We keep losing orders from steel service centres because we can't offer them an air-powered strapping tool that closes steel strap without loose seals. Their packers put 16 mm strap, 0.40 to 0.63 mm thick, round flat-faced packs all day. I want one hand-held tool that tightens the strap, joins the overlap and cuts off the feed. The strap is already round the pack when the tool goes on, so it has to go on and come off from the side. If the air drops halfway, the strap must stay tight.

It should pull at least 3,600 N on 6 bar, on waxed strap and on dry, and take up slack at 100 mm/s or better. Shops have G1/4 air couplings. The tool hangs from a balancer and gets used on top of packs and against their sides. Keep it under 9 kg and within 400 mm long, 140 wide and 260 high, hanger included, because it works between stacked packs. No control should need more than 30 N from a thumb, and opening the tool for the strap no more than 80 N by hand. Expect dust, scale, oily air and knocks.

We'd make about 1,200 a year. To sell against the established tools, it can't cost us more than about 1,000 euros to build, so think hard before you commit to expensive tooling or special parts. How you make it and who supplies what is up to you.

## Design

## What the strap asks for

There are three jobs: pull, join and cut. The pull is 3,600 N, and it must survive a loss of air. The join has to lock two layers, up to 1.26 mm together, with nothing added. The cut must sever only the upper layer.

Slitting is the heaviest job. Three pairs of slits about 10 mm long through two 0.63 layers shear 6 × 10 × 1.26 ≈ 75 mm². At roughly 600 MPa that is 45 kN if it all happens at once. Sloped teeth of unequal height (2.4, 2.25 and 2.1 mm) spread the work, so I aim for 25 kN at first touch. That is an estimate for test.

## Choices that set the layout

| Question | Options | Decision |
|---|---|---|
| Join | spot weld; interlocking slits | Slits. A weld needs electric power at the tool |
| Press force | piston acting directly; piston through a toggle | Toggle. 25,000 N / 0.6 MPa needs a 230 mm piston, and the width limit is 140 |
| Tensioning | spur gears with a ratchet; worm gear | Worm. It gives 22:1 in one stage and should hold without a pawl |
| Opening | separate lever; swinging the motor | Motor. It lies under the handle and is already a lever |

The press stands upright over the strap. The feed unit hangs behind it on a rocker, with the motor pointing backward under the handle. One side of the strap path stays open. The base is 1.5 mm thick at its near edge and rises at 20° to the strap's bed, so it slides out from under a tight strap.

## Getting 25 kN from 6 bar

A 105 mm bore gives 0.6 × 8,659 = 5.2 kN. The rod spreads two links, which swing two levers. Each lever has a 32 mm arm and a nose set 7.5 mm off its pivot, and the noses push the die carrier down. A 29.1 mm piston stroke becomes 5.6 mm at the die.

The leverage is 5.6:1 at first touch, about 2.1 mm before shut, and 14:1 at the end. After the springs' share that is 27 to 65 kN without friction, and an estimated 21 to 49 kN with it. A 90 mm bore gives 3.8 kN, or 21 kN at first touch even before losses.

The press frame is a C, open toward the strap, so the force tries to peel the base off. At 49 kN, with the load 54 mm and the screws 25 mm from the heel's back edge, 49 × 54 / 25 / 3 gives 35 kN per screw. An M10 of class 12.9 tightened to 80 N m holds about 47 kN. An M8 would open. But the screws' middle lies 8.7 mm behind the press axis, so the front one takes more than a third; its load has to be worked out before release. The friction-free 65 kN would use up the whole preload.

The lever pivots are 0.3 mm eccentric. Turning them sets the depth of notch and cut for the strap in use.

## Keeping punch and die in line

The cutting clearance is 0.12 mm a side. The carrier therefore slides with 0.06 mm total play, and two 6 mm dowels locate the base. After the stroke, an ejector hung in the carrier lifts the joint 2.7 mm, to 0.3 mm above the highest tooth. The joint can then leave sideways.

## Pulling, and holding the pull

The motor stalls at 7.6 N m. A greased worm at about 44% efficiency gives 7.6 × 22 × 0.44 ≈ 73 N m. On a 28 mm feed wheel that is 5.2 kN at the rim. The worm also pushes its wheel sideways, toward the gear lid, with 2 × 7.6 / 0.018 ≈ 840 N at stall. The bronze hub would wear into the lid's bare aluminium, so a hardened washer lies between them.

The rocker's pivot lies ahead of the wheel and high above it. With strap in place it is about 19.5 mm ahead of the contact and 41 mm above it, so the pull presses the wheel down with 41 / 19.5 = 2.1 times its own force. A toothed gripper holds the lower layer. The price is friction between the layers: 5.2 × (1 − 2.1 × 0.10) = 4.1 kN on waxed strap, and about 3.6 kN at a friction of 0.15.

The worm's lead angle is 4.8°. It locks above a friction of tan 4.8° × cos 20° = 0.08.

Empty, a stop screw keeps the wheel 0.2 mm off the gripper so that their teeth never meet. Squeezing the motor to the handle lifts the wheel 2.2 mm.

## Controls

Two thumb levers flank the handle and lift one valve each. The tension lever latches. The sealing lever trips the latch, which stops the motor, and then admits air to the cylinder. Springs shut both valves. Both levers are the same casting in different colours, which saves a tool.

## Materials and processes at 1,200 a year

The cost aim rules out pressure-casting dies and milling the large bodies from solid. Simple permanent moulds and wax patterns suit this volume.

| Pieces | Material | Process and what it asks |
|---|---|---|
| Bell, gear housing, handle | aluminium A356 | cast in permanent moulds, machined, painted; draft, stock on fitting faces |
| Press housing, side plate, wheel cover | cast steel | investment cast, milled, reamed, nickel plated; round corners |
| Base plate | 42CrMo4 | investment cast, milled, hardened, ground; one flat datum |
| Punch, die, gripper, cutter, feed wheel | tool steel O1 | machined (cutter laser cut), hardened to 58–60 HRC, ground |
| Carrier, press levers, pivot pins, shafts, worm | 16MnCr5 | milled or turned, case-hardened; bores, seats and guiding faces ground |
| Links, ejector | 42CrMo4 | laser cut, hardened |
| Piston, gear lid | aluminium 6061-T6 | machined |
| Piston rod | 42CrMo4 | turned, milled |
| Thumb levers | 42CrMo4 | investment cast, powder coated |
| Strap guides, catch | steel C45 | laser cut; guides hardened |
| Valve stems, plugs | stainless 420, brass | turned |
| Spring cap, lock ring, lever pin | 11SMnPb30; pin 42CrMo4 | turned; pin hardened |
| Springs, except the die spring | spring steel | coiled |
| Bow | S355 rod, S235 foot and lug | bent, welded, zinc plated |

Bought in are the geared air motor, bearings, die spring, seals, air fittings and hose, screws, dowels, keys and the bronze worm wheel. The wheel's throated teeth need a gear maker's hob.

## Order of assembly

1. Press the rocker shaft and dowels into the housing; add the die spring, linkage, pivot pins and side plate.
2. Slide in the carrier with its ejector; fit die and cutter, then the base with punch and gripper.
3. Fit return springs, piston and nut, then the bell with its valves loaded.
4. Build the gear unit, hang it on its shaft and close it with the wheel cover. Set the cover's upper screw in thread sealant: its hole opens into the worm's room, where the wall is too thin for a blind one.
5. Fit rocker spring, handle, thumb levers, bow, fittings and hose.
6. Check for leaks, set the pivot pins, measure stall tension and pull sample joints.

## Check against the brief

| Target | Verdict |
|---|---|
| 16 mm strap, 0.40–0.63 | Met for passage: channel 16.6 mm; the tightest gap over two thick layers is just under 1 mm, at the rear guide |
| No loose seals | Met by estimate on 0.40 mm: three slit notches, 25 × 0.40 / 0.63 = 16 kN against 21. **Not assured on 0.63 mm**, where the press falls short at first touch. Joint strength to be tested |
| Cutting off the feed | Not shown. Shut, the edge stops 0.55 mm above the anvil: 0.08 mm into the lower layer at 0.63, 0.15 mm short at 0.40. The pivot pins' setting for each thickness has to be worked out |
| On and off from the side | Met: almost 1 mm free going on, 0.3 mm over the teeth coming off |
| 3,600 N | Met by estimate on waxed strap, about 4,100 N. **Missed on dry strap**, 3,400–3,600 N. The feed wheel must shrink to 26 mm: 3,400 × 28 / 26 = 3,660 N, at 111 mm/s unloaded. Only 1.6 mm would be left over its keyways, so it has to be cut in one piece with its shaft. The rocker's height and the shaft bearings, which then carry 8% more, have to be worked out anew, and the pull on dry strap measured: 60 N to spare doesn't cover the guesses |
| 100 mm/s | Not shown under load: 1,800 / 22 / 60 × π × 28 = 120 mm/s unloaded. What strap drag and the hose fittings' 4.2 mm bores take off has to be worked out |
| Tight without air | To be tested; there is no pawl behind the worm, and one has to be added if it creeps |
| 6 bar, G1/4 | Met for the coupling: G1/4 plug on the bell. Forces here are reckoned at 6 bar |
| Balancer, both positions | Met upright: the bow is designed for 220 N at its top, three times the weight; 220 × 12 / 50 = 53 MPa in the rod, which yields at 355. Its run down the front serves for hanging on end; strength there to be tested |
| 9 kg | Met by estimate, 7.5 kg |
| 400 × 140 × 260 mm | Met: 364 × 122 × 231 |
| Thumb 30 N | To be tested: 25–30 N estimated, no margin. Above 30, the valve seats must shrink |
| Opening 80 N | Met by estimate, about 45 N at mid-grip: 95 N of spring × 64 / 134. That leaves 35 N for the rocker's weight |
| Dust, scale, oily air, knocks | Not shown. Felt rings guard the feed wheel's shaft and the O-rings are NBR, but scale can reach the carrier's guides: a scraper has to be worked out, and drops tested |
| 1,000 euros | Not costed; quotes are needed first. Served by the shared thumb lever, moderate casting tools, laser-cut guides and stock motor and bearings |

These points stay open:

- **Worm wheel:** this is the wear part. At stall its tooth roots are estimated to sit at the bronze's endurance limit, so it needs a life test and, for any margin, a larger wheel, which makes the gear unit bigger.
- **Feed-shaft bearings:** their static safety is estimated at 2.2 to 2.8 at stall, and at 2.0 to 2.6 with the 26 mm wheel, where 3 is customary. Room for larger ones has to be found.
- **First 0.6 mm of the cut:** with friction, the press gives less than 25 kN there. That can stall it on 0.63 mm strap, so the punch's teeth must be stepped further apart: while the highest bites alone, 45 / 3 = 15 kN is enough. Once the next one joins in, the two could take 30 kN if their slopes didn't help, so notching trials must measure the force and set the steps. The lowest notch gets shallower, and its tooth must stay higher than the 1.5 mm gap at which the die stops.

The model below still has the 28 mm feed wheel and the old tooth steps. I'm holding its release for both: as drawn, it pulls too little on dry strap and may not close the thickest. The front base screw's load must be known by then too.

design.py (build123d, millimetres) builds the pieces and their assembly, and ends with product, the parts list, where each made piece names the folder of its shop programs. Its other words: bodies: what moves as one, the first standing still; joins: how the copies of a body hold; joints: a tree, each at 0 in the pose drawn; stops: copies that meet at the end of a range; loops: pins that close a linkage; couples: gears, screws, belts and cables; followers: pushed along until they touch; springs: their two ends; order: each copy with the way it comes from, and how far; show: about six seconds of the product at work; slings: cloth or cord fast to two bodies; yearly: how many are made in a year; spec: the ratings, loads, sizes and flows of such a product. Part 1 of 3:

FILE: design.py
"""Pneumatic sealless strapping tool for 16 mm steel strap.

The strap runs along x under the press, whose axis is z. The frame's pieces share that axis and the sole as their
origin; the rocker's pieces have theirs on the feed wheel's axis.
"""
from collections import namedtuple
from functools import cache
from math import asin, atan, atan2, cos, degrees, hypot, pi, radians, sin, sqrt, tan

from build123d import *


# Strap path and base
STRAP_Y, STRAP_Z, ANVIL_Z, CHANNEL = -4, 11.6, 9, 16.6  # for 16 mm strap to EN 13246
BASE_TOE, BASE_LAND, BASE_EDGE, BASE_END, BASE_TAIL = -40, -12.5, 1.5, 75, 12
BASE_CORNERS = [((-37.5, -9), (-15, BASE_TOE)), ((57, BASE_TOE), (BASE_END, -18))]
CORNER_SLOPE = 48
TROUGH = [(-26, STRAP_Z), (-18, ANVIL_Z), (24, ANVIL_Z), (38, STRAP_Z)]  # the strap bridges it, clear of the punch's teeth
HEEL_X, HEEL_Y, WING_X, WING_Y, BASE_RIB = 39.5, 14.5, 30, 4.6, [(58, ANVIL_Z), (50, 13.5), (45, 19.5)]
BASE_SCREWS, BASE_SEAT = [(x, 25) for x in (-12, 9.5, 28.5)], 10.5  # crowded toward the gripper
BASE_DOWELS, DOWEL_D = [(-24, 41), (24, 41)], 6  # keep the punch in line with the die
GRIPPER_D, GRIPPER_FLOOR, GRIPPER_TOP, GRIPPER_PITCH = 16, 7, 11.8, 1.5

# Press housing
BOX, ROOM, ROOM_BACK, WALL_Y, BACK_Y, FOOT_Z, THROAT_Z, GUSSET = 37.5, 14, 14.3, 32, 50, 31, 20, 29
CONE_R, CONE_Z, FLANGE_Z, JOINT_Z, SPIGOT_Z, FLOOR_Z, RELIEF_Z = 44, 61, 78, 89, 93, 69, 65
GUIDE_X, GUIDE_Z, SPOT = 28, 37.5, 0.5  # a spot face is this deep
LEVER_ROOM = [(GUIDE_X, GUIDE_Z), (32.2, 40.8), (35, 45), (35, 62.2), (44, 69.4), (47.3, 73), (47.3, SPIGOT_Z + 5)]
SHELF_W, SHELF_Y, SHELF_Z = 23, -13.5, (44.5, 50.5)  # carries the die spring
PLATE_Y, PLATE_RIB, PLATE_PAD, PIN_END = -22, 3, 5, -34
PLATE_SCREWS, NIPPLE = [(-33, 36.5), (33, 36.5)], (0, 28)
HANGER, HANGER_Y, VENT_X, VENT_Z = (47, 73), -42, 14, 83

# Linkage
PIN_X, PIVOT_Z, PIN_DS, ECCENTRIC = 20, 51, (10, 11, 9), 0.3  # turning the pins sets the depth of notch and cut for the strap in use
PIVOT_X, PIVOT_D = PIN_X + ECCENTRIC, PIN_DS[1]
ARM, LINK, LINK_T, EYE_R, LINK_PIN, ROD_PIN_X, LEVER_W = 32, 37, 7.8, 5.5, 6, 6.5, 27.4
GRIP, SOFT_GRIP = 0.02, 0.03  # a hole is this much under size where a dowel pin or a drawn needle cup is to stay: in steel, in aluminium
NOSE, NOSE_R, HUB_R, OPEN, SHUT, FORK, FORK_Z = (7.5, 0), 8.3, 7.5, -6, 40, 8, 23.5
ROD_D, ROD_FLATS, ROD_HEAD, ROD_FOOT, ROD_SLOT = 30, 20, 14.5, -7, 6.5

# Die set
CARRIER_FOOT, DIE_L, DIE_W, DIE_R, DIE_SEAT = 21.5, 32, 25, 3.5, 23.5
PUNCH_L, PUNCH_Y, PUNCH_FLOOR, NOTCH_PITCH, NOTCH_HEIGHTS, RAMP = 34, (-14.5, 14), 6, 10, (2.4, 2.25, 2.1), 30
NOTCH_WIDE, NOTCH_NARROW, DIE_CLEARANCE, TOOL_PLAY = 4, 2.8, 0.12, 0.04
TOOL_SCREWS = [(-10.5, 8), (10.5, 8)]
CUTTER_X, CUTTER_T, CUTTER_W, CUTTER_TOP, CUTTER_TAB, CUTTER_BEVEL = 18.5, 5.8, 17.5, 26, 4, 50
CUTTER_SCREW = (CUTTER_X + CUTTER_T / 2, 9)  # reached through the sole; the cutter then slides out of the throat
EJECTOR_T, EJECTOR_LIFT, EJECTOR_PLAY, FINGER_Y, HOOK_Y, POST_Y, HOOK_Z, HOOK_H = 6, 2.7, 0.25, 0.8, 5, (8.5, 13.7), 38, 4
CAP_Y, CAP_D, CAP_T, CAP_STEM, CAP_SCREW_Z = -3, 18, 2.5, 10, 29

# Bell and piston
BELL_R, BELL_TOP, BORE, CEILING, CEILING_R, DRAFT = 61, 159, 105, 153, 3, 1.5
LUG, LUG_SQUARE, LUG_Z = 45, 102, 118
LUGS = [(-LUG, -LUG), (LUG, -LUG), (-LUG, LUG)]
SKIRT_R, CROWN, NUT_SEAT, RING_Z, RING_CORD, SPRING_POCKET = 49, 13.5, 7.5, 3.5, 4, 6
BAND_W, BAND_T, BAND_ZS = 4, 1.55, (-9, 8)  # guide rings keep the piston off the bore
RETURN_SPRINGS, RETURN_SEAT = [(0, -28), (0, 28)], 66
MID_Y = 24  # middle of valve block, handle and motor
BLOCK_X, BLOCK_W, BLOCK_Z, TOWER_X, TOWER_R, PAD_X, PAD_Z, STEP_Z, BANJO_Y = 88, 62, 140, 65, 9.5, 29.5, 178, 169, -9
BOW_Y, EXHAUST_AT, EXHAUST_SLOPE, EXHAUST_R = 20, (-7, 174.5), 13, 11.5

# Valves
VALVE_X, VALVE_YS, VALVE_D, SEAT_Z, INLET_Z, WORK_Z, EXHAUST_Z = 77, (MID_Y - 16, MID_Y + 16), 8, 120, 123.5, 112.5, 104
CHAMBER_D, PLUG_THREAD, PLUG_HEAD, PLUG_NECK, PLUG_POCKET = 12.5, 14, 3, 2.5, 4
STEM_TIP, STEM_RING_Z, LAND_ZS, STEM_HEAD_Z, GLAND_D, GLAND_Z = 2.5, 90.7, (98, 102.4), 123.7, 7, 97.2
WORK_RISER_X, EXHAUST_RISER, PORT_Z, CROSS_Z, POCKET_Z = 48, (55, 48.5), 150, 160, 115

# Thumb levers, catch, handle
THUMB_AT, THUMB_W, THUMB_YS, THUMB_TURN, THUMB_PIN = (95, 85.5), 16, (MID_Y - 20, MID_Y + 20), 16, 5
PADDLE_ROOT, PADDLE_SLOPE, PADDLE_L, THUMB_PLAY = (4.5, 4.8), 31, 45, -4.4  # the play lets the valves shut
CATCH_AT, CATCH_PIN_AT, CATCH_T, CATCH_SLOT, CATCH_FLOOR, CATCH_SPRING_Z, CATCH_SEAT = (86.5, 124), (71.25, 82.3), 4, 4.4, 80, 98, 72
CATCH_TURN = 6.5  # the hook lets go at 4.5, and the sealing lever's guard pushes it to 5.7
GRIP_W, GRIP_WALL, COVER_FOOT = 23.4, 3.5, 92.7
HANDLE_SCREWS = [(MID_Y + y, z) for z in (131, 99.5) for y in (-26, 26)]
HANDLE_SEATS = {131: 3, 99.5: 9}  # metal under each screw's head
ROCKER_SPRING_X, ROCKER_SPRING_SEATS = 110, (70.5, 99)

# Rocker
WHEEL_X, WHEEL_Z, WHEEL_TEETH, WHEEL_MODULE, WHEEL_Y = 64, 26, 52, 0.5, (-12.5, 3.5)
ROCKER_AT, ROCKER_D, MOTOR_TILT, LIFT, EAR_PLAY, EAR_PAD = (46, 54), 10, 2.5, 6.5, 0.1, 15.5
COVER_Y, COVER_X, GEAR_Y, LID_Y = -26, 90.5, 5, 45
COVER_SCREWS, COVER_DOWEL = [(61.5, 51), (85, 32)], (84.5, 48.5)  # the dowel stands clear of the worm's bearing
MODULE, TEETH, WORM_D, BACKLASH = 1.5, 22, 18, 0.25
SHAFT_D, JOURNAL_D, KEY, KEY_L, KEY_YS = 16, 12, 5, 16, (-4.5, 26.3)
GEAR_ROOM, GEAR_FLOOR, GEAR_HUB, GEAR_FACE, LID_SCREW, LID_T = 38, 17, (17.3, 34.3), 13, 17.5, 6.5
GEAR_WASHER = (30, 17, 1)  # outside, inside, thickness; takes the worm wheel's thrust on the lid
WORM_ROOM, WORM_FLOOR, WORM_THREAD, COLLAR_D, COLLAR_U, THRUST_U, DRIVE_HEX = 22.5, -8.5, (-7.5, 11), 22, 25.5, 36, 8
NOSE_U, NECK_U, NECK_R, MOTOR_THREAD, RING_T, TAIL_U = 45, 63, 22, 30, 6, 180
GREASER, GREASER_Y, STOP_AT, STOP_X = (37, 16.5), 3, (39, 40), 40.4
GUIDE_T, GUIDE_ROOF, GUIDE_LIP = 5, 16, 8.5
FRONT_GUIDE_SCREWS, REAR_GUIDE_SCREWS = [(-4, 26), (7, 26)], [(-13, 23), (-1, 23)]

# Bow and hose
BOW_D, BOW_R, BOW_X, BOW_END_Z, FOOT_T = 8, 14, 43.5, 52, 5
BOW_RUNS = [(15.5, -24, BOW_R), (8.5, 142, BOW_R), (10, -15, BOW_R), (62, 66, 25), (89, -20, BOW_R), (10, 83, BOW_R)]  # straight, bend, radius
FOOT_SCREWS = [(BOW_X + 1.5, BOW_Y - 12), (BOW_X - 5, BOW_Y + 12)]  # the second stands behind the bow
LUG_REACH = 16  # from the bow's lower end to the screw that holds it
BANJO_ANGLE, ELBOW_ANGLE, ELBOW_Y, THROTTLE_PORT = 24, 17, -2, 10
G14, G18 = (13.157, 1.337), (9.728, 0.907)  # pipe threads G1/4 and G1/8: diameter, pitch


def turned(point, angle):
    c, s = cos(radians(angle)), sin(radians(angle))
    return point[0] * c - point[1] * s, point[0] * s + point[1] * c


def toggle(angle):
    """With a press lever leaning out by angle: x and z of its link pin, z of the rod's pins, z of the carrier's top."""
    x, z = turned((0, ARM), -angle)
    rise = sqrt(LINK ** 2 - (PIVOT_X + x - ROD_PIN_X) ** 2)
    return PIVOT_X + x, PIVOT_Z + z, PIVOT_Z + z + rise, PIVOT_Z + turned(NOSE, -angle)[1] - NOSE_R


def on_cover(point):
    return point[0] - WHEEL_X, point[1] - WHEEL_Z


def on_rocker(point):
    return turned(on_cover(point), -MOTOR_TILT)


TIP_X, TIP_Z, ROD_Z, CARRIER_TOP = toggle(OPEN)
STROKE, DIE_TRAVEL = ROD_Z - toggle(SHUT)[2], CARRIER_TOP - toggle(SHUT)[3]
PISTON_Z = ROD_Z + ROD_HEAD
SKIRT = PISTON_Z - STROKE - SPIGOT_Z  # the skirt lands on the housing's spigot
DIE_Z, EDGE_Z = ANVIL_Z + 1.5 + DIE_TRAVEL, ANVIL_Z + 0.55 + DIE_TRAVEL  # shut, they clear two straps and one
HELIX = degrees(asin(MODULE / WORM_D))
LEAD = pi * MODULE / cos(radians(HELIX))
GEAR_R = TEETH * LEAD / 2 / pi
CENTRES = WORM_D / 2 + GEAR_R
STEM_Z = THUMB_AT[1] - STEM_TIP
STEM_LIFT = (THUMB_AT[0] - VALVE_X) * tan(radians(THUMB_TURN))
PLUG_L = BLOCK_Z - STEM_HEAD_Z - STEM_LIFT  # the plug ends the stem's lift
EXHAUST = Plane((EXHAUST_AT[0], BOW_Y, EXHAUST_AT[1]), x_dir=(0, -1, 0), z_dir=Vector(-1, 0, tan(radians(EXHAUST_SLOPE))))
WORM = Plane((0, MID_Y, CENTRES), x_dir=(0, 1, 0), z_dir=(1, 0, 0))  # in the rocker; its z runs along the motor
COVER = Pos(WHEEL_X, 0, WHEEL_Z)
ROCKER = COVER * Rot(0, -MOTOR_TILT, 0)
MOTOR = ROCKER * WORM.location

UP, DOWN, AHEAD, ASTERN, NEAR, FAR = (0, 0, 1), (0, 0, -1), (-1, 0, 0), (1, 0, 0), (0, -1, 0), (0, 1, 0)
LOW = (Align.CENTER, Align.CENTER, Align.MIN)
PITCHES = {3: 0.5, 4: 0.7, 5: 0.8, 6: 1, 10: 1.5}
Bore = namedtuple("Bore", "at along d depth tap tap_depth pitch countersink ream flat", defaults=(0, 0, 0, 0, 0, False))
Spring = namedtuple("Spring", "wire outer coils free fitted")


def tapped(at, along, size, length, depth=0):
    pitch = PITCHES[size]
    return Bore(at, along, round(size - pitch, 1), depth or length + 2 * pitch, size, length)


def reamed(at, along, d, depth):
    return Bore(at, along, round(d - 0.2, 1), depth, ream=d)


def side(y):
    """The plane at y, seen from the open side: x to the right, z up."""
    return Plane.XZ.offset(-y)


def facing(at, way):
    return Plane(at, z_dir=way).location


def lathe(profile):
    """A round body from its (radius, z) outline."""
    with BuildPart() as body:
        with BuildSketch(Plane.XZ):
            Polygon(*profile, align=None)
        revolve(axis=Axis.Z)
    return body.part


def drill(bores):
    """Takes drilled, reamed, tapped and countersunk holes out of the piece that is being built."""
    for b in bores:
        r, mouth = b.d / 2, (b.tap or b.ream or b.d) / 2
        wall = [(b.countersink / 2, 0), (mouth, b.countersink / 2 - mouth)] if b.countersink else [(mouth, 0)]
        if b.tap or b.ream:
            length = b.tap_depth or b.depth - 0.5
            wall += [(mouth, length), (r, length)]
        tool = lathe([(0, -2), (wall[0][0] + 2 * bool(b.countersink), -2), *wall, (r, b.depth), (0, b.depth + (0 if b.flat else 0.6 * r))])
        add(tool.moved(facing(b.at, b.along)), mode=Mode.SUBTRACT)


def belt(*wheels):
    """The face inside a belt laid anticlockwise round circles (x, y, radius); a negative radius is a hollow."""
    runs = []
    for (x0, y0, r0), (x1, y1, r1) in zip(wheels, wheels[1:] + wheels[:1]):
        heading = atan2(y1 - y0, x1 - x0) - asin((r1 - r0) / hypot(x1 - x0, y1 - y0))
        out = Vector(sin(heading), -cos(heading))
        runs.append((Vector(x0, y0) + out * r0, Vector(x1, y1) + out * r1))
    edges = []
    for (a, b), (c, _) in zip(runs, runs[1:] + runs[:1]):
        edges.append(Edge.make_line(a, b))
        if (c - b).length > 1e-6:
            edges.append(Edge.make_tangent_arc(b, b - a, c))
    return Face(Wire(edges))


def mirrored(points):
    return points + [(-x, z) for x, z in reversed(points)]


def rod(d, start, end, lead=0.5):
    """Outline of a plain length with both ends chamfered."""
    return [(d / 2 - lead, start), (d / 2, start + lead), (d / 2, end - lead), (d / 2 - lead, end)]


def solid(outside):
    return lathe([(0, outside[0][1]), *outside, (0, outside[-1][1])])


# ---------------------------------------------------------------- base and die set

def base_outline():
    return [*BASE_CORNERS[0], *BASE_CORNERS[1], (BASE_END, BASE_TAIL), (HEEL_X, BASE_TAIL), (HEEL_X, BACK_Y), (-BOX, BACK_Y)]


def base_bevels():
    """Planes of the slopes that let the base slide out from under the strap."""
    edges = [(BASE_CORNERS[0][1], BASE_CORNERS[1][0]), *BASE_CORNERS]
    slopes = [degrees(atan2(STRAP_Z - BASE_EDGE, BASE_LAND - BASE_TOE)), CORNER_SLOPE, CORNER_SLOPE]
    return [Plane(Plane((*a, BASE_EDGE), x_dir=Vector(b) - Vector(a), z_dir=UP).location * Rot(slope, 0, 0)) for (a, b), slope in zip(edges, slopes)]


BASE_TOP_HOLES = [
    *[tapped((x, y, PUNCH_FLOOR), DOWN, 3, PUNCH_FLOOR + 1) for x, y in TOOL_SCREWS],
    Bore((WHEEL_X, STRAP_Y, GRIPPER_FLOOR), DOWN, 5, GRIPPER_FLOOR + 1)]  # knocks the gripper out
BASE_SOLE_HOLES = [
    *[b for x, y in BASE_SCREWS for b in (Bore((x, y, 0), UP, 10.5, THROAT_Z + 1), Bore((x, y, 0), UP, 16.5, BASE_SEAT, flat=True))],
    Bore((*CUTTER_SCREW, 0), UP, 6, ANVIL_Z + 1)]
BASE_DOWEL_HOLES = [Bore((x, y, 0), UP, DOWEL_D + 0.02, THROAT_Z + 1) for x, y in BASE_DOWELS]


def punch_outline(play=0.0, corner=DIE_R):
    with BuildSketch() as outline:
        with Locations((0, sum(PUNCH_Y) / 2)):
            RectangleRounded(PUNCH_L - play, PUNCH_Y[1] - PUNCH_Y[0] - play, corner)
    return outline.sketch


def base_body(stock=0.0):
    """The casting, with stock on the faces that are machined."""
    with BuildPart() as base:
        with BuildSketch(Plane.XY.offset(-stock)) as plan:
            Polygon(*base_outline(), align=None)
            fillet(plan.vertices().sort_by_distance((HEEL_X, BASE_TAIL, -stock))[0], 1)
        extrude(amount=ANVIL_Z + stock)
        with BuildSketch(side(WING_Y)):  # the strap's bed
            Polygon((-BOX, BASE_EDGE), (BASE_END, BASE_EDGE), (BASE_END, STRAP_Z), *TROUGH[::-1], (-BOX, STRAP_Z), align=None)
        extrude(amount=WING_Y - BASE_TOE)
        if stock:
            for start, end, z in ((-BOX, TROUGH[0][0], STRAP_Z), (CUTTER_X - 3, CUTTER_X + 3, ANVIL_Z), (TROUGH[3][0], BASE_END, STRAP_Z)):
                with Locations((start, STRAP_Y, BASE_EDGE)):
                    Box(end - start, CHANNEL - 1, z + stock - BASE_EDGE, align=(Align.MIN, Align.CENTER, Align.MIN))
        for bevel in base_bevels():
            split(bisect_by=bevel, keep=Keep.BOTTOM)
        with BuildSketch() as heel:  # heel, whose wings reach forward beside the die
            Polygon((-BOX, BACK_Y), (-BOX, WING_Y), *mirrored([(-WING_X, WING_Y), (-WING_X, HEEL_Y)]), (HEEL_X, WING_Y), (HEEL_X, BACK_Y), align=None)
            fillet(heel.vertices().filter_by_position(Axis.Y, HEEL_Y - 1, HEEL_Y + 1), 3)
        extrude(amount=THROAT_Z + stock)
        with BuildSketch(side(BASE_TAIL)):  # rib that carries the gripper
            Polygon((BOX - 1, 1), (BASE_RIB[0][0], 1), *BASE_RIB, (BOX - 1, BASE_RIB[-1][1]), align=None)
        extrude(amount=BASE_TAIL - WING_Y)
        roots = base.edges().filter_by_position(Axis.Z, ANVIL_Z, ANVIL_Z).filter_by_position(Axis.Y, WING_Y + 0.1, HEEL_Y)
        fillet(roots.filter_by(lambda e: abs(e.center().X) < BOX - 1), 0.5)
    return base.part


def make_base():
    with BuildPart() as base:
        add(base_body())
        with BuildSketch(Plane.XY.offset(PUNCH_FLOOR)):
            add(punch_outline())
        extrude(amount=ANVIL_Z, mode=Mode.SUBTRACT)
        with Locations((WHEEL_X, STRAP_Y, STRAP_Z)):
            Hole(GRIPPER_D / 2, STRAP_Z - GRIPPER_FLOOR)
        drill(BASE_TOP_HOLES + BASE_SOLE_HOLES + BASE_DOWEL_HOLES)
    return base.part


def notch_outline(clearance):
    """The three slits: each steps from wide to narrow at its middle, and these shoulders lock the joint."""
    wide, narrow, edge = NOTCH_WIDE + clearance, NOTCH_NARROW + clearance, []
    for k in range(5):
        x, (before, after) = (k - 2) * NOTCH_PITCH / 2, (narrow, wide) if k % 2 else (wide, narrow)
        x += 0.6 * clearance * (1 if before == wide else -1)
        edge += [(x - 0.35, before), (x + 0.35, after)]
    edge = [(-PUNCH_L, wide), *edge, (PUNCH_L, narrow)]
    with BuildSketch() as outline:
        Polygon(*[(x, STRAP_Y - y) for x, y in edge], *[(x, STRAP_Y + y) for x, y in reversed(edge)], align=None)
        fillet(outline.vertices().filter_by_position(Axis.X, -PUNCH_L / 2, PUNCH_L / 2), 1.1)
    return outline.sketch


def ejector_way(y):
    """The notch through which the ejector passes, from y to the far side."""
    with BuildSketch() as way:
        with Locations((0, y - EJECTOR_PLAY)):
            RectangleRounded(EJECTOR_T + 4, DIE_W, 2, align=(Align.CENTER, Align.MIN))
    return way.sketch


PUNCH_HOLES = [Bore((x, y, ANVIL_Z), DOWN, 3.4, 5, countersink=7) for x, y in TOOL_SCREWS]


def make_punch():
    with BuildPart() as punch:
        with BuildSketch(side(STRAP_Y)):
            for k, height in enumerate(NOTCH_HEIGHTS):
                with Locations(((k - 1) * NOTCH_PITCH, ANVIL_Z)):
                    Trapezoid(NOTCH_PITCH - 0.2, height, RAMP, align=(Align.CENTER, Align.MIN))
        extrude(amount=NOTCH_WIDE + 1, both=True)
        with BuildSketch():
            add(notch_outline(0))
        extrude(amount=THROAT_Z, mode=Mode.INTERSECT)
        with BuildSketch(Plane.XY.offset(PUNCH_FLOOR)):
            add(punch_outline(TOOL_PLAY, DIE_R + 0.5))
            add(ejector_way(FINGER_Y), mode=Mode.SUBTRACT)
        extrude(amount=ANVIL_Z - PUNCH_FLOOR)
        drill(PUNCH_HOLES)
    return punch.part


DIE_HOLES = [b for x, y in TOOL_SCREWS for b in (Bore((x, y, DIE_Z), UP, 3.4, 10), Bore((x, y, DIE_Z), UP, 6, 3.4, flat=True))]
DIE_POCKET = (NOTCH_PITCH - 0.1, NOTCH_HEIGHTS[0])  # length, depth

def make_die():
    """A pocket faces each tooth of the punch; the ridges between them hold the strap down, so that the slits stay apart."""
    with BuildPart() as pockets:
        with BuildSketch(side(STRAP_Y)):
            with Locations(*[(k * NOTCH_PITCH, DIE_Z) for k in (-1, 0, 1)]):
                Trapezoid(*DIE_POCKET, RAMP, align=(Align.CENTER, Align.MIN))
        extrude(amount=NOTCH_WIDE + 1, both=True)
        with BuildSketch():
            add(notch_outline(DIE_CLEARANCE))
        extrude(amount=DIE_SEAT, mode=Mode.INTERSECT)
    with BuildPart() as die:
        with BuildSketch(Plane.XY.offset(DIE_Z)):
            RectangleRounded(DIE_L - TOOL_PLAY, DIE_W - TOOL_PLAY, DIE_R + 0.5)
            add(ejector_way(POST_Y[0]), mode=Mode.SUBTRACT)
        extrude(amount=DIE_SEAT - DIE_Z)
        add(pockets.part, mode=Mode.SUBTRACT)
        drill(DIE_HOLES)
    return die.part


CARRIER_HOLES = [
    *[tapped((x, y, DIE_SEAT), UP, 3, 7) for x, y in TOOL_SCREWS], tapped((*CUTTER_SCREW, CUTTER_TOP), UP, 3, 7),
    Bore((0, CAP_Y, DIE_SEAT), UP, 4.5, CARRIER_TOP - DIE_SEAT + 1), Bore((0, CAP_Y, DIE_SEAT), UP, 7.5, CAP_SCREW_Z - DIE_SEAT, flat=True)]


def die_seat():
    with BuildSketch(Plane.XY.offset(DIE_SEAT)) as seat:
        RectangleRounded(DIE_L, DIE_W, DIE_R)
    return seat.sketch

def make_carrier():
    with BuildPart() as carrier:
        with Locations((0, 0, CARRIER_FOOT)):
            Box(2 * GUIDE_X - 0.06, 2 * ROOM - 0.06, CARRIER_TOP - CARRIER_FOOT, align=LOW)
        extrude(die_seat(), -DIE_SEAT, mode=Mode.SUBTRACT)
        with Locations((CUTTER_SCREW[0], 0, 0)):
            Box(CUTTER_T + TOOL_PLAY, 4 * ROOM, CUTTER_TOP, align=LOW, mode=Mode.SUBTRACT)
        with Locations((0, POST_Y[0] - EJECTOR_PLAY, 0)):  # the ejector's guide
            Box(EJECTOR_T + 2 * EJECTOR_PLAY, ROOM, CARRIER_TOP, align=(Align.CENTER, Align.MIN, Align.MIN), mode=Mode.SUBTRACT)
        with BuildSketch(Plane.XY.offset(HOOK_Z)):  # the ledge that it hangs on
            add(ejector_way(HOOK_Y))
        extrude(amount=CARRIER_TOP, mode=Mode.SUBTRACT)
        drill(CARRIER_HOLES)
    return carrier.part


CUTTER_H = CUTTER_TOP - EDGE_Z
CUTTER_HOLES = [Bore((CUTTER_H, STRAP_Y - CUTTER_SCREW[1], CUTTER_T / 2), AHEAD, 3.4, CUTTER_TAB + 1)]


def make_cutter():
    """Lies flat, with its edge on the y axis."""
    with BuildPart() as cutter:
        with BuildSketch(side(0)):
            Polygon((0, 0), (CUTTER_H, 0), (CUTTER_H, CUTTER_T), (CUTTER_T / tan(radians(CUTTER_BEVEL)), CUTTER_T), align=None)
        extrude(amount=CUTTER_W / 2, both=True)
        with Locations((CUTTER_H, 0, 0)):  # tab for the screw
            Box(CUTTER_TAB, CUTTER_SCREW[1] - STRAP_Y + 3.5, CUTTER_T, align=(Align.MAX, Align.MAX, Align.MIN))
        drill(CUTTER_HOLES)
    return cutter.part


def make_ejector():
    """Hangs in the carrier, whose rise makes its finger lift the joint over the punch's teeth. Lies flat: its x is the tool's y."""
    low, high, head = PUNCH_FLOOR + EJECTOR_LIFT, ANVIL_Z + EJECTOR_LIFT, HOOK_Z + HOOK_H
    with BuildPart() as ejector:
        with BuildSketch() as outline:
            Polygon((FINGER_Y, low), (POST_Y[1], low), (POST_Y[1], head), (HOOK_Y, head), (HOOK_Y, HOOK_Z), (POST_Y[0], HOOK_Z),
                    (POST_Y[0], high), (FINGER_Y + 1.2, high), (FINGER_Y, high - 0.7), align=None)
            fillet(outline.vertices(), 0.3)
        extrude(amount=EJECTOR_T)
    return ejector.part


DIE_SPRING, DIE_SPRING_Z = Spring(4.5, 19.4, 8, 38, 34), SHELF_Z[1] - SPOT  # ISO 10243, for a hole of 20 and a rod of 10
CAP_Z = DIE_SPRING_Z + DIE_SPRING.fitted - CARRIER_TOP
SPRING_CAP = [*rod(CAP_STEM, 0, CAP_Z)[:2], (CAP_STEM / 2, CAP_Z), (CAP_D / 2, CAP_Z), *rod(CAP_D, CAP_Z, CAP_Z + CAP_T)[2:]]
CAP_HOLES = [tapped((0, 0, 0), UP, 4, 12)]


def make_spring_cap():
    """Stands on the carrier, and is pushed up by the die spring."""
    with BuildPart() as cap:
        add(solid(SPRING_CAP))
        drill(CAP_HOLES)
    return cap.part


GRIPPER = rod(GRIPPER_D + 0.04, 0, GRIPPER_TOP - GRIPPER_FLOOR, 0.4)
GRIPPER_GROOVES = [GRIPPER_PITCH * (k - 4.5) for k in range(10)]


def make_gripper():
    """Its grooves meet in sharp crests."""
    top, half = GRIPPER[-1][1], GRIPPER_PITCH / 2
    crests = [point for x in GRIPPER_GROOVES for point in ((x, top - half), (x + half, top))]
    with BuildPart() as gripper:
        add(solid(GRIPPER))
        with BuildSketch(side(0)):
            Polygon((GRIPPER_GROOVES[0] - half, top), *crests, (0, top + GRIPPER_D), align=None)
        extrude(amount=GRIPPER_D, both=True, mode=Mode.SUBTRACT)
    return gripper.part


def guide_holes(screws):
    return [Bore((y, z, GUIDE_T), DOWN, 4.5, GUIDE_T + 1, countersink=9.2) for y, z in screws]


def make_guide(outline, screws):
    """Lies flat: its x is the tool's y, its y the height."""
    with BuildPart() as guide:
        with BuildSketch() as plan:
            Polygon(*outline, align=None)
            fillet(plan.vertices(), 0.8)
        extrude(amount=GUIDE_T)
        drill(guide_holes(screws))
    return guide.part


NEAR_EDGE, FAR_EDGE = STRAP_Y - CHANNEL / 2, STRAP_Y + CHANNEL / 2
FRONT_GUIDE = [(-y, z) for y, z in [(-11, GUIDE_ROOF), (-11, 28), (-7, 33), (14, 33), (14, 3), (FAR_EDGE, 3), (FAR_EDGE, GUIDE_ROOF)]]
FRONT_GUIDE_HOLES = [(-y, z) for y, z in FRONT_GUIDE_SCREWS]
REAR_GUIDE = [(-20, GUIDE_LIP), (NEAR_EDGE, GUIDE_LIP), (NEAR_EDGE, GUIDE_ROOF), (FAR_EDGE, GUIDE_ROOF), (FAR_EDGE, 2), (9, 2), (9, 29.5), (-20, 29.5)]


def make_front_guide():
    return make_guide(FRONT_GUIDE[::-1], FRONT_GUIDE_HOLES)


def make_rear_guide():
    return make_guide(REAR_GUIDE, REAR_GUIDE_SCREWS)


# ---------------------------------------------------------------- press

def flange_outline():
    with BuildSketch() as outline:
        Circle(BELL_R)
        RectangleRounded(LUG_SQUARE, LUG_SQUARE, 5)
        fillet(outline.vertices().filter_by(lambda v: abs(hypot(v.X, v.Y) - BELL_R) < 0.01), 10)
    return outline.sketch


def funnel():
    return lathe([(0, FLOOR_Z), (38, FLOOR_Z), (SKIRT_R, 80), (SKIRT_R, SPIGOT_Z + 5), (0, SPIGOT_Z + 5)])


def lever_room(stock=0.0):
    with BuildPart() as room:
        with BuildSketch(side(ROOM_BACK)):
            Polygon(*mirrored(LEVER_ROOM), align=None)
        extrude(amount=ROOM_BACK + ROOM + 1)
        with BuildSketch(side(ROOM - stock)):
            Polygon(*mirrored([(GUIDE_X - stock, 0), (GUIDE_X - stock, GUIDE_Z)]), align=None)
        extrude(amount=2 * ROOM)
    return room.part


@cache
def press_housing_body(stock=0.0):
    """The casting, with stock on the faces that are machined."""
    with BuildPart() as housing:
        with BuildSketch(Plane.XY.offset(FLANGE_Z)):
            add(flange_outline())
        extrude(amount=JOINT_Z + stock - FLANGE_Z)
        add(solid([(CONE_R, CONE_Z), (BELL_R - 1, FLANGE_Z)]))
        with Locations((0, 0, JOINT_Z)):
            Cylinder(BORE / 2 - 0.04 + stock, SPIGOT_Z + stock - JOINT_Z, align=LOW)
        with BuildSketch(side(0)):  # room for the rocker
            Polygon((BOX + 1, CONE_Z), (BELL_R, CONE_Z), (BELL_R, RELIEF_Z), (CONE_R, RELIEF_Z), align=None)
        extrude(amount=BELL_R, both=True, mode=Mode.SUBTRACT)
        with Locations((0, BACK_Y, FLANGE_Z)):  # jaw box
            Box(2 * BOX, BACK_Y + ROOM + stock, FLANGE_Z - THROAT_Z + stock, align=(Align.CENTER, Align.MAX, Align.MAX))
        with Locations((0, PLATE_Y, CONE_Z - stock)):  # the side plate bears up against this face
            Box(2 * BOX - 6, -PLATE_Y, 2, align=(Align.CENTER, Align.MIN, Align.MIN))
        with BuildSketch(side(WALL_Y)):  # recess between the gussets
            with Locations((0, (FOOT_Z + CONE_Z) / 2)):
                RectangleRounded(2 * GUSSET, CONE_Z - FOOT_Z - 1, 3)
        extrude(amount=-BELL_R, mode=Mode.SUBTRACT)
        with BuildSketch(side(GEAR_Y - 1)):  # ear for the rocker's shaft
            add(belt((*ROCKER_AT, 9.5), (ROCKER_AT[0] + 4, 72, 0), (BOX - 1, 72, 0), (BOX - 1, 42, 0)))
        extrude(amount=GEAR_Y + ROOM - 2)
        with BuildSketch(side(GEAR_Y - EAR_PLAY + stock)):
            with Locations(ROCKER_AT):
                Circle(EAR_PAD / 2)
        extrude(amount=GEAR_Y - EAR_PLAY + ROOM + 2 * stock)
        with BuildSketch(side(HANGER_Y)):
            add(belt((*HANGER, 5), (HANGER[0] + 5, FLANGE_Z + 1, 0), (HANGER[0] - 5, FLANGE_Z + 1, 0)))
        extrude(amount=-20)
        add([funnel(), lever_room(stock)], mode=Mode.SUBTRACT)
        with BuildSketch(Plane.XY.offset(SHELF_Z[0])):
            add(belt((0, SHELF_Y + SHELF_W / 2, SHELF_W / 2), (SHELF_W / 2, ROOM + 2, 0), (-SHELF_W / 2, ROOM + 2, 0)))
        extrude(amount=SHELF_Z[1] - SHELF_Z[0])
    return housing.part


HOUSING_TOP_HOLES = [
    *[tapped((x, y, JOINT_Z), DOWN, 5, 13) for x, y in LUGS],
    Bore((LUG, LUG, JOINT_Z), DOWN, 5.5, 13),
    *[Bore((x, y, FLOOR_Z + 1), DOWN, 21, FLOOR_Z + 1 - RETURN_SEAT, flat=True) for x, y in RETURN_SPRINGS],
    Bore((0, CAP_Y, SHELF_Z[1]), DOWN, CAP_STEM + 0.5, SHELF_Z[1] - SHELF_Z[0] + 1), Bore((0, CAP_Y, SHELF_Z[1]), DOWN, 20, SPOT, flat=True)]
HOUSING_SOLE_HOLES = [
    *[tapped((x, y, THROAT_Z), UP, 10, 18) for x, y in BASE_SCREWS],
    *[reamed((x, y, THROAT_Z), UP, DOWEL_D - GRIP, FOOT_Z - THROAT_Z + 2) for x, y in BASE_DOWELS],
    Bore((LUG, LUG, FLANGE_Z - 2), UP, 10, 2 + SPOT, flat=True)]  # seat of the flange screw
HOUSING_SIDE_HOLES = [
    *[b for x in (-PIN_X, PIN_X) for at in [(x, ROOM_BACK, PIVOT_Z)] for b in (reamed(at, FAR, PIN_DS[2], WALL_Y - ROOM + 2), Bore(at, FAR, 13, SPOT, flat=True))],
    reamed((ROCKER_AT[0], -ROOM, ROCKER_AT[1]), FAR, ROCKER_D, 21),
    *[tapped((x, -ROOM, z), FAR, 5, 14) for x, z in PLATE_SCREWS]]
HOUSING_BACK_HOLES = [Bore((x, WALL_Y, PIVOT_Z), NEAR, 16, SPOT, flat=True) for x in (-PIN_X, PIN_X)]
HOUSING_JIG_HOLES = [
    tapped((HANGER[0], HANGER_Y, HANGER[1]), FAR, 5, 10),
    Bore((VENT_X, -sqrt(BELL_R ** 2 - VENT_X ** 2), VENT_Z), FAR, 5, 16, countersink=7),  # vents the room under the piston
    Bore((-BOX, BOW_Y, BOW_END_Z), ASTERN, BOW_D + 0.5, 8), tapped((-BOX, BOW_Y + LUG_REACH, BOW_END_Z), ASTERN, 5, 10.5),
    tapped((BOX, *STOP_AT), AHEAD, 6, 11),
    *[tapped((-BOX, y, z), ASTERN, 4, 6.2) for y, z in FRONT_GUIDE_SCREWS]]


def make_press_housing():
    with BuildPart() as housing:
        add(press_housing_body())
        drill(HOUSING_TOP_HOLES + HOUSING_SOLE_HOLES + HOUSING_SIDE_HOLES + HOUSING_BACK_HOLES + HOUSING_JIG_HOLES)
    return housing.part


def side_plate_body(stock=0.0):
    with BuildPart() as plate:
        with BuildSketch(side(-ROOM + stock)) as outline:
            Polygon((-27, THROAT_Z), (40, THROAT_Z), (40, 45), (32, 45), (31, 50), (36, CONE_Z), (-BOX, CONE_Z), (-BOX, 29), align=None)
            fillet(outline.vertices(), 1.5)
        extrude(amount=-ROOM + stock - PLATE_Y)
        with Locations((0, PLATE_Y, CONE_Z + stock)):  # top edge, which takes the pins' load into the housing
            Box(2 * BOX - 10, stock - ROOM - PLATE_Y, 2, align=(Align.CENTER, Align.MIN, Align.MAX))
        with BuildSketch(side(PLATE_Y)):  # raised shield that carries the pins
            Polygon(*mirrored([(16, THROAT_Z), (29, 46), (29, CONE_Z)]), align=None)
        extrude(amount=PLATE_RIB, taper=15)
        with BuildSketch(side(PLATE_Y)):
            with Locations((0, 33)):
                RectangleRounded(22, CONE_Z - 34, 4, align=(Align.CENTER, Align.MIN))
        extrude(amount=PLATE_PAD, taper=15)
        fillet(plate.edges(Select.NEW), 1)
    return plate.part


GREASE_W, GREASE_DEPTH = 2, 0.8
GREASE_WAY = [NIPPLE, (25, 42), (PIN_X, PIVOT_Z)]  # leads past the lever's nose to its pin
PLATE_HOLES = [
    *[b for x in (-PIN_X, PIN_X) for at in [(x, -ROOM, PIVOT_Z)] for b in (reamed(at, NEAR, PIN_DS[0], 13), Bore(at, NEAR, 14, GREASE_DEPTH, flat=True))],
    *[Bore((x, -ROOM, z), NEAR, 5.5, 10) for x, z in PLATE_SCREWS],
    tapped((NIPPLE[0], -ROOM, NIPPLE[1]), NEAR, 6, 13)]
PLATE_FACE_HOLES = [Bore((x, PLATE_Y - PLATE_RIB, PIVOT_Z), FAR, 13, 1.5, flat=True) for x in (-PIN_X, PIN_X)]


def make_side_plate():
    with BuildPart() as plate:
        add(side_plate_body())
        with BuildSketch(side(-ROOM)):
            for start, end in zip(GREASE_WAY, GREASE_WAY[1:]):
                add(belt((*start, GREASE_W / 2), (*end, GREASE_W / 2)))
            mirror(about=Plane.YZ)
        extrude(amount=GREASE_DEPTH, mode=Mode.SUBTRACT)
        drill(PLATE_HOLES + PLATE_FACE_HOLES)
    return plate.part


NUT_Y = WALL_Y - SPOT
CAM_FROM, CAM_TO, PIN_NECK, PIN_L = [y - PIN_END for y in (0.1 - ROOM, ROOM_BACK + SPOT, NUT_Y - 3, NUT_Y + 7.5)]
CAM_D, PIN_THREAD, PIN_SLOT, PIN_GROOVE = PIVOT_D - 0.04, (8, 1.25), (1.5, 2), 0.6
PIN_NEAR = [*rod(PIN_DS[0] - 0.02, 0, CAM_FROM, 0.6)[:2], (PIN_DS[0] / 2 - 0.01, CAM_FROM)]
PIN_FAR = [(PIN_DS[2] / 2 - 0.01, CAM_TO), *rod(PIN_DS[2] - 0.02, CAM_TO, PIN_NECK, 0.49)[2:], *rod(PIN_THREAD[0], PIN_NECK, PIN_L, 0.8)[2:]]


def make_pivot_pin():
    """The lever swings on its eccentric middle; a screwdriver turns it from behind, and a nut locks it."""
    with BuildPart() as pin:
        add(solid(PIN_NEAR + PIN_FAR))
        with Locations((ECCENTRIC, 0, CAM_FROM)):
            Cylinder(CAM_D / 2, CAM_TO - CAM_FROM, align=LOW)
        with Locations((ECCENTRIC + CAM_D / 2, 0, 0)):  # grease groove
            Box(2 * PIN_GROOVE, GREASE_W, PIN_L, align=LOW, mode=Mode.SUBTRACT)
        with Locations((0, 0, PIN_L)):
            Box(2 * PIVOT_D, PIN_SLOT[0], 2 * PIN_SLOT[1], mode=Mode.SUBTRACT)
    return pin.part


ROCKER_SEAT, ROCKER_L = (-ROOM + 0.5 - COVER_Y, GEAR_Y - 0.6 - COVER_Y), 40.5
FREE_R, TIGHT_R = ROCKER_D / 2 - 0.02, ROCKER_D / 2 + 0.015  # it runs free but for the seat, where it is pressed in
ROCKER_SHAFT = [*rod(2 * FREE_R, 0, ROCKER_L, 0.6)[:2], (FREE_R, ROCKER_SEAT[0] - 0.1), *[(TIGHT_R, z) for z in ROCKER_SEAT],
                (FREE_R, ROCKER_SEAT[1] + 0.1), *rod(2 * FREE_R, 0, ROCKER_L, 0.6)[2:]]


def make_rocker_shaft():
    return solid(ROCKER_SHAFT)


def make_press_lever():
    tip = Vector(NOSE) + Vector(turned((NOSE_R - 0.99, 0), SHUT - 86))  # the nose ends just past its last point of contact
    with BuildPart() as lever:
        with BuildSketch(side(0)):
            add(belt((0, 0, HUB_R), (*NOSE, NOSE_R), (tip.X, tip.Y, 1), (15, 19, -12), (0, ARM, EYE_R)))
            Circle(PIVOT_D / 2, mode=Mode.SUBTRACT)
            with Locations((0, ARM)):
                Circle((LINK_PIN - GRIP) / 2, mode=Mode.SUBTRACT)
        extrude(amount=LEVER_W / 2, both=True)
        with Locations((0, 0, FORK_Z)):
            Box(ARM, FORK, ARM, align=LOW, mode=Mode.SUBTRACT)
    return lever.part


LINK_BORE = LINK_PIN + 0.05  # runs on a hardened dowel pin


def make_link():
    with BuildPart() as link:
        with BuildSketch():
            SlotCenterToCenter(LINK, 2 * EYE_R)
            with GridLocations(LINK, 0, 2, 1):
                Circle(LINK_BORE / 2, mode=Mode.SUBTRACT)
        extrude(amount=LINK_T / 2, both=True)
    return link.part


ROD_TOP = CEILING - ROD_Z  # the rod's end rests on the bell's ceiling
PISTON_ROD = [*rod(ROD_D, ROD_FOOT, ROD_HEAD), (5, ROD_HEAD), (5, ROD_TOP - 1), (4, ROD_TOP)]
ROD_HOLES = [reamed((x, -ROD_FLATS / 2, 0), FAR, LINK_PIN - GRIP, ROD_FLATS + 2) for x in (-ROD_PIN_X, ROD_PIN_X)]


def make_piston_rod():
    with BuildPart() as slider:
        add(solid(PISTON_ROD))
        Box(2 * ROD_D, ROD_FLATS, 4 * ROD_TOP, mode=Mode.INTERSECT)
        with Locations((0, 0, ROD_SLOT)):
            Box(2 * ROD_D, FORK, ROD_D, align=(Align.CENTER, Align.CENTER, Align.MAX), mode=Mode.SUBTRACT)
        drill(ROD_HOLES)
    return slider.part


RING_GROOVE = (BORE - 1.75 * RING_CORD, RING_Z - 2.6, RING_Z + 2.6)  # diameter, from, to; for an O-ring 98 x 4
BAND_GROOVES = [(BORE - 2 * BAND_T, z - 0.1, z + BAND_W + 0.1) for z in BAND_ZS]
PISTON_OUTSIDE = rod(BORE - 0.6, -SKIRT, CROWN, 0.4)
PISTON_UNDER = [(SKIRT_R, -SKIRT), (SKIRT_R, -4), (SKIRT_R - 4, 0), (6.75, 0), (6.75, 1.2), (5.1, 1.2)]
PISTON_DISH = [(15, CROWN), (12, NUT_SEAT), (5.1, NUT_SEAT)]
PISTON_HOLES = [Bore((x, y, 0), UP, 21, SPRING_POCKET, flat=True) for x, y in RETURN_SPRINGS]


def groove(d, start, end):
    add(lathe([(d / 2, start), (BORE, start), (BORE, end), (d / 2, end)]), mode=Mode.SUBTRACT)


def make_piston():
    with BuildPart() as piston:
        add(lathe(PISTON_OUTSIDE + PISTON_DISH + PISTON_UNDER[::-1]))
        for cut in (RING_GROOVE, *BAND_GROOVES):
            groove(*cut)
        drill(PISTON_HOLES)
    return piston.part


# ---------------------------------------------------------------- bell and valves

def lean(z):
    """How far the bell's walls have drawn in at height z."""
    return (z - JOINT_Z) * tan(radians(DRAFT))


def block_pocket():
    with BuildPart() as pocket:  # cored out of the valve block from below
        with BuildSketch(Plane.XY.offset(JOINT_Z - 5)) as outline:
            Polygon((60, -1), (70, -1), (70, 34), (49, 34), (57, 18), align=None)
            fillet(outline.vertices().sort_by(Axis.Y)[:2] + outline.vertices().sort_by(Axis.Y)[-2:], 3)
        extrude(amount=POCKET_Z - JOINT_Z + 5, taper=2)
    return pocket.part

@cache
def bell_body(stock=0.0):
    """The casting without its bore, with stock on the faces that are machined."""
    with BuildPart() as barrel:
        add(solid([(BELL_R, JOINT_Z), (BELL_R - lean(BELL_TOP), BELL_TOP)]))
        fillet(barrel.edges().sort_by(Axis.Z)[-1], 7.5)
        with Locations(*[(x, y, LUG_Z) for x, y in LUGS]):  # flutes for the screws' heads
            Cone(5, 5 + lean(BELL_TOP), BELL_TOP - JOINT_Z, align=LOW, mode=Mode.SUBTRACT)
        with BuildSketch(EXHAUST):  # rib for the exhaust
            add(belt((0, 0, EXHAUST_R), (-EXHAUST_R - 1, -24, 0), (EXHAUST_R + 1, -24, 0)))
        extrude(amount=-46)
        fillet(barrel.edges(Select.NEW), 2)
    with BuildPart() as block:
        with BuildSketch(Plane.YZ.offset(50)):
            near, far = MID_Y - BLOCK_W / 2, MID_Y + BLOCK_W / 2
            add(belt((near, JOINT_Z, 0), (far, JOINT_Z, 0), (far - 3.5, BLOCK_Z - 2.5, 2.5), (near + 3.5, BLOCK_Z - 2.5, 2.5)))
        extrude(amount=BLOCK_X - 45)
        split(bisect_by=Plane(Pos(BLOCK_X + 2.4, 0, JOINT_Z) * Rot(0, -90 - DRAFT, 0)))
    with BuildPart() as outlet:
        with BuildSketch(side(0)):
            add(belt((VALVE_X, WORK_Z, 10), (55, WORK_Z + 10, 0), (55, JOINT_Z, 0), (VALVE_X + 10.6, JOINT_Z, 0)))
        extrude(amount=15)
        split(bisect_by=Plane(Pos(0, BANJO_Y - 0.5, JOINT_Z) * Rot(-90 - DRAFT, 0, 0)))
    with BuildPart() as bell:
        add([barrel.part, block.part, outlet.part])
        fillet(bell.edges(Select.NEW), 2)
        with BuildSketch(Plane.XY.offset(JOINT_Z)):
            RectangleRounded(LUG_SQUARE, LUG_SQUARE, 5)
        extrude(amount=LUG_Z - JOINT_Z, taper=DRAFT)
        fillet(bell.edges(Select.NEW), 3)
        with BuildSketch(Plane.XY.offset(JOINT_Z)) as web:  # carries the air passages
            Polygon((34, 30), (63, 30), (63, 57), (34, 57), align=None)
            fillet(web.vertices(), 5)
        extrude(amount=STEP_Z - JOINT_Z, taper=DRAFT)
        with BuildSketch(Plane.XY.offset(BLOCK_Z - 5)) as pad:  # pad for the bow
            Polygon((29, 8), (38, -3), (53, -3), (60, 14), (60, 46.5), (36, 46.5), (29, 32), align=None)
            fillet(pad.vertices(), 3)
        extrude(amount=PAD_Z + stock - BLOCK_Z + 5, taper=DRAFT)
        with BuildSketch(Plane.XY.offset(BLOCK_Z - 5)):  # inlet tower
            with Locations((TOWER_X - 6, MID_Y)):
                SlotCenterToCenter(12, 2 * TOWER_R + 2)
        extrude(amount=PAD_Z + stock - BLOCK_Z + 5, taper=DRAFT)
        if stock:
            with BuildSketch(Plane.XY.offset(JOINT_Z)):
                add(bell.faces().sort_by(Axis.Z)[0].moved(Pos(0, 0, -JOINT_Z)))
            extrude(amount=2 * stock, dir=DOWN)
        add(block_pocket(), mode=Mode.SUBTRACT)
    return bell.part


def plugged(at, along, depth, size=6, length=6.2):
    """An air passage whose mouth a set screw closes."""
    return tapped(at, along, size, length, depth)


EXHAUST_WAY = Vector(EXHAUST_RISER[0] - VALVE_X, EXHAUST_RISER[1] - VALVE_YS[1], 0)
EXHAUST_MOUTH = Vector(VALVE_X, VALVE_YS[1], EXHAUST_Z) + EXHAUST_WAY * ((BLOCK_X - VALVE_X) / EXHAUST_WAY.X)
PASSAGES = [
    plugged((TOWER_X + 6, MID_Y + BLOCK_W / 2 - 0.6, INLET_Z), NEAR, 47),  # inlet to both valves
    plugged((BLOCK_X, VALVE_YS[1], WORK_Z), AHEAD, BLOCK_X - WORK_RISER_X, 5),  # press valve to cylinder
    plugged((WORK_RISER_X, VALVE_YS[1], PAD_Z), DOWN, PAD_Z - WORK_Z + 2.5),
    plugged((63 - lean(PORT_Z), VALVE_YS[1], PORT_Z), AHEAD, 29, 5),
    plugged(tuple(EXHAUST_MOUTH), tuple(EXHAUST_WAY.normalized()), 35.5, 5),  # press valve to silencer
    plugged((*EXHAUST_RISER, STEP_Z), DOWN, STEP_Z - EXHAUST_Z + 2),
    plugged((EXHAUST_RISER[0], 57 - lean(CROSS_Z), CROSS_Z), NEAR, 36, 5, 8)]
BELL_JIG_HOLES = [
    Bore(tuple(EXHAUST.origin), tuple(-EXHAUST.z_dir), 8.8, 11, G18[0], 8.5, G18[1]),
    Bore(tuple(EXHAUST.origin), tuple(-EXHAUST.z_dir), 6, 64),
    *PASSAGES]
BELL_BANJO_HOLES = [
    Bore((VALVE_X, BANJO_Y - 1, WORK_Z), FAR, 17, 2, flat=True),
    Bore((VALVE_X, BANJO_Y + 1, WORK_Z), FAR, 8.8, 9, G18[0], 7.5, G18[1], flat=True),  # G1/8
    Bore((VALVE_X, BANJO_Y + 1, WORK_Z), FAR, 5, 15)]
BELL_TOP_HOLES = [
    *[Bore((x, y, LUG_Z), DOWN, 5.5, LUG_Z - JOINT_Z + 1) for x, y in LUGS],
    *[tapped((x, y, PAD_Z), DOWN, 5, 8.5) for x, y in FOOT_SCREWS],
    Bore((TOWER_X, MID_Y, PAD_Z), DOWN, 11.8, PAD_Z - INLET_Z + 2, G14[0], 11.5, G14[1]),  # inlet, G1/4
    *[b for y in VALVE_YS for at in [(VALVE_X, y, BLOCK_Z)] for b in (
        Bore(at, DOWN, 18, PLUG_HEAD, flat=True),
        Bore(at, DOWN, 15, PLUG_HEAD + PLUG_NECK, flat=True),
        Bore(at, DOWN, CHAMBER_D, BLOCK_Z - SEAT_Z, PLUG_THREAD, 13.5, 1.5, flat=True),
        reamed(at, DOWN, VALVE_D, BLOCK_Z - GLAND_Z),
        reamed(at, DOWN, GLAND_D, BLOCK_Z - JOINT_Z + 1))]]
BELL_REAR_HOLES = [
    *[tapped((BLOCK_X, y, z), AHEAD, 4, 8.2) for y, z in HANDLE_SCREWS],
    Bore((CATCH_FLOOR, MID_Y, CATCH_SPRING_Z), AHEAD, CATCH_SLOT, CATCH_FLOOR - CATCH_SEAT, flat=True)]
BELL_FOOT_HOLES = [tapped((LUG, LUG, JOINT_Z), UP, 5, 10.5)]
CYLINDER = [(BORE / 2 + 0.7, JOINT_Z), (BORE / 2, JOINT_Z + 2), (BORE / 2, CEILING)]
CATCH_GROOVE = (16, 3)  # length and width of the bed of the catch's pivot


def make_bell():
    with BuildPart() as cylinder:
        add(solid(CYLINDER))
        fillet(cylinder.edges().sort_by(Axis.Z)[-1], CEILING_R)
    with BuildPart() as bell:
        add(bell_body())
        split(bisect_by=Plane.YZ.offset(BLOCK_X), keep=Keep.BOTTOM)
        add(cylinder.part, mode=Mode.SUBTRACT)
        with Locations((PAD_X, 0, PAD_Z)):
            Box(BLOCK_W, 2 * BLOCK_W, 10, align=(Align.MIN, Align.CENTER, Align.MIN), mode=Mode.SUBTRACT)
        with Locations((CATCH_FLOOR, MID_Y, JOINT_Z)):
            Box(BLOCK_W, CATCH_SLOT, BLOCK_W, align=(Align.MIN, Align.CENTER, Align.MIN), mode=Mode.SUBTRACT)
        with BuildSketch(Plane.YZ.offset(BLOCK_X)):
            with Locations((MID_Y, CATCH_AT[1])):
                SlotOverall(*CATCH_GROOVE)
        extrude(amount=-CATCH_GROOVE[1], mode=Mode.SUBTRACT)
        drill(BELL_TOP_HOLES + BELL_REAR_HOLES + BELL_FOOT_HOLES + BELL_BANJO_HOLES + BELL_JIG_HOLES)
    return bell.part


STEM_SEAT, STEM_HEAD, STEM_RING, *STEM_LAND = [z - STEM_Z for z in (SEAT_Z, STEM_HEAD_Z, STEM_RING_Z, *LAND_ZS)]
STEM_R, LAND_R = GLAND_D / 2 - 0.05, VALVE_D / 2 - 0.01
STEM = [(STEM_TIP, STEM_TIP), (STEM_TIP, 4), (STEM_R - 0.45, 4), (STEM_R, 4.45), (STEM_R, STEM_LAND[0]), (LAND_R, STEM_LAND[0]), (LAND_R, STEM_SEAT + 1.7),
        (5.4, STEM_SEAT + 1.7), (5.4, STEM_HEAD), (3, STEM_HEAD), (3, STEM_HEAD + 1.5)]
STEM_GROOVES = [(4.5, STEM_RING - 1, STEM_RING + 1), (4, STEM_LAND[1], STEM_SEAT - 1.3), (7, STEM_SEAT - 0.5, STEM_SEAT + 1.7)]


def make_valve_stem():
    """Its head closes the inlet seat; lifted, its ground land closes the exhaust port. Its lower ring runs in the gland, below all ports."""
    with BuildPart() as stem:
        add(solid(STEM))
        with Locations((0, 0, STEM_TIP)):
            Sphere(STEM_TIP)
        for cut in STEM_GROOVES:
            groove(*cut)
    return stem.part


VALVE_PLUG = [(PLUG_THREAD / 2 - 1, -PLUG_L), (PLUG_THREAD / 2, 1 - PLUG_L), (PLUG_THREAD / 2, -PLUG_HEAD), (8.8, -PLUG_HEAD), (8.8, -0.5), (8.3, 0)]
PLUG_GROOVE, PLUG_SLOT = (12, -PLUG_HEAD - PLUG_NECK, -PLUG_HEAD), (2, 1.5)
PLUG_HOLES = [Bore((0, 0, -PLUG_L), UP, 8.5, PLUG_L - PLUG_POCKET, flat=True)]


def make_valve_plug():
    with BuildPart() as plug:
        add(solid(VALVE_PLUG))
        groove(*PLUG_GROOVE)
        Box(2 * PLUG_THREAD, PLUG_SLOT[0], 2 * PLUG_SLOT[1], mode=Mode.SUBTRACT)
        drill(PLUG_HOLES)
    return plug.part


# ---------------------------------------------------------------- controls and handle

def on_paddle(along, above):
    x, z = turned((along, above), PADDLE_SLOPE)
    return PADDLE_ROOT[0] + x, PADDLE_ROOT[1] + z


def thumb_lever_body():
    ribs = [on_paddle(s + ds, h) for s in [PADDLE_L - 3 - 2.2 * k for k in range(11)] for ds, h in ((0.7, 0), (0.3, 0.6), (-0.3, 0.6), (-0.7, 0))]
    paddle = [(-5, -4.6), (4.5, -3), on_paddle(PADDLE_L - 8, -5), on_paddle(PADDLE_L, -2), on_paddle(PADDLE_L, -1), on_paddle(PADDLE_L - 1, 0), *ribs,
              PADDLE_ROOT, (-3, 3), (-15, -STEM_TIP), (-21, -STEM_TIP)]
    hook = [(-25, -6.8), (-20.5, -7.3)]  # its underside follows the swing of the catch's pin, which so leaves without lifting it
    guard = [(-25.5, -7.35), (-24, -11.3), (-21, -10.3), (-17, -5.9)]  # only trips the catch
    with BuildPart() as lever:
        for tip, way in ((hook, -1), (guard, 1)):
            with BuildSketch(side(0)):
                Polygon(*paddle, *tip, align=None)
            extrude(amount=way * THUMB_W / 2, taper=1)
            with BuildSketch(side(0)):
                Circle(5)
            extrude(amount=way * THUMB_W / 2, taper=1)
    return lever.part
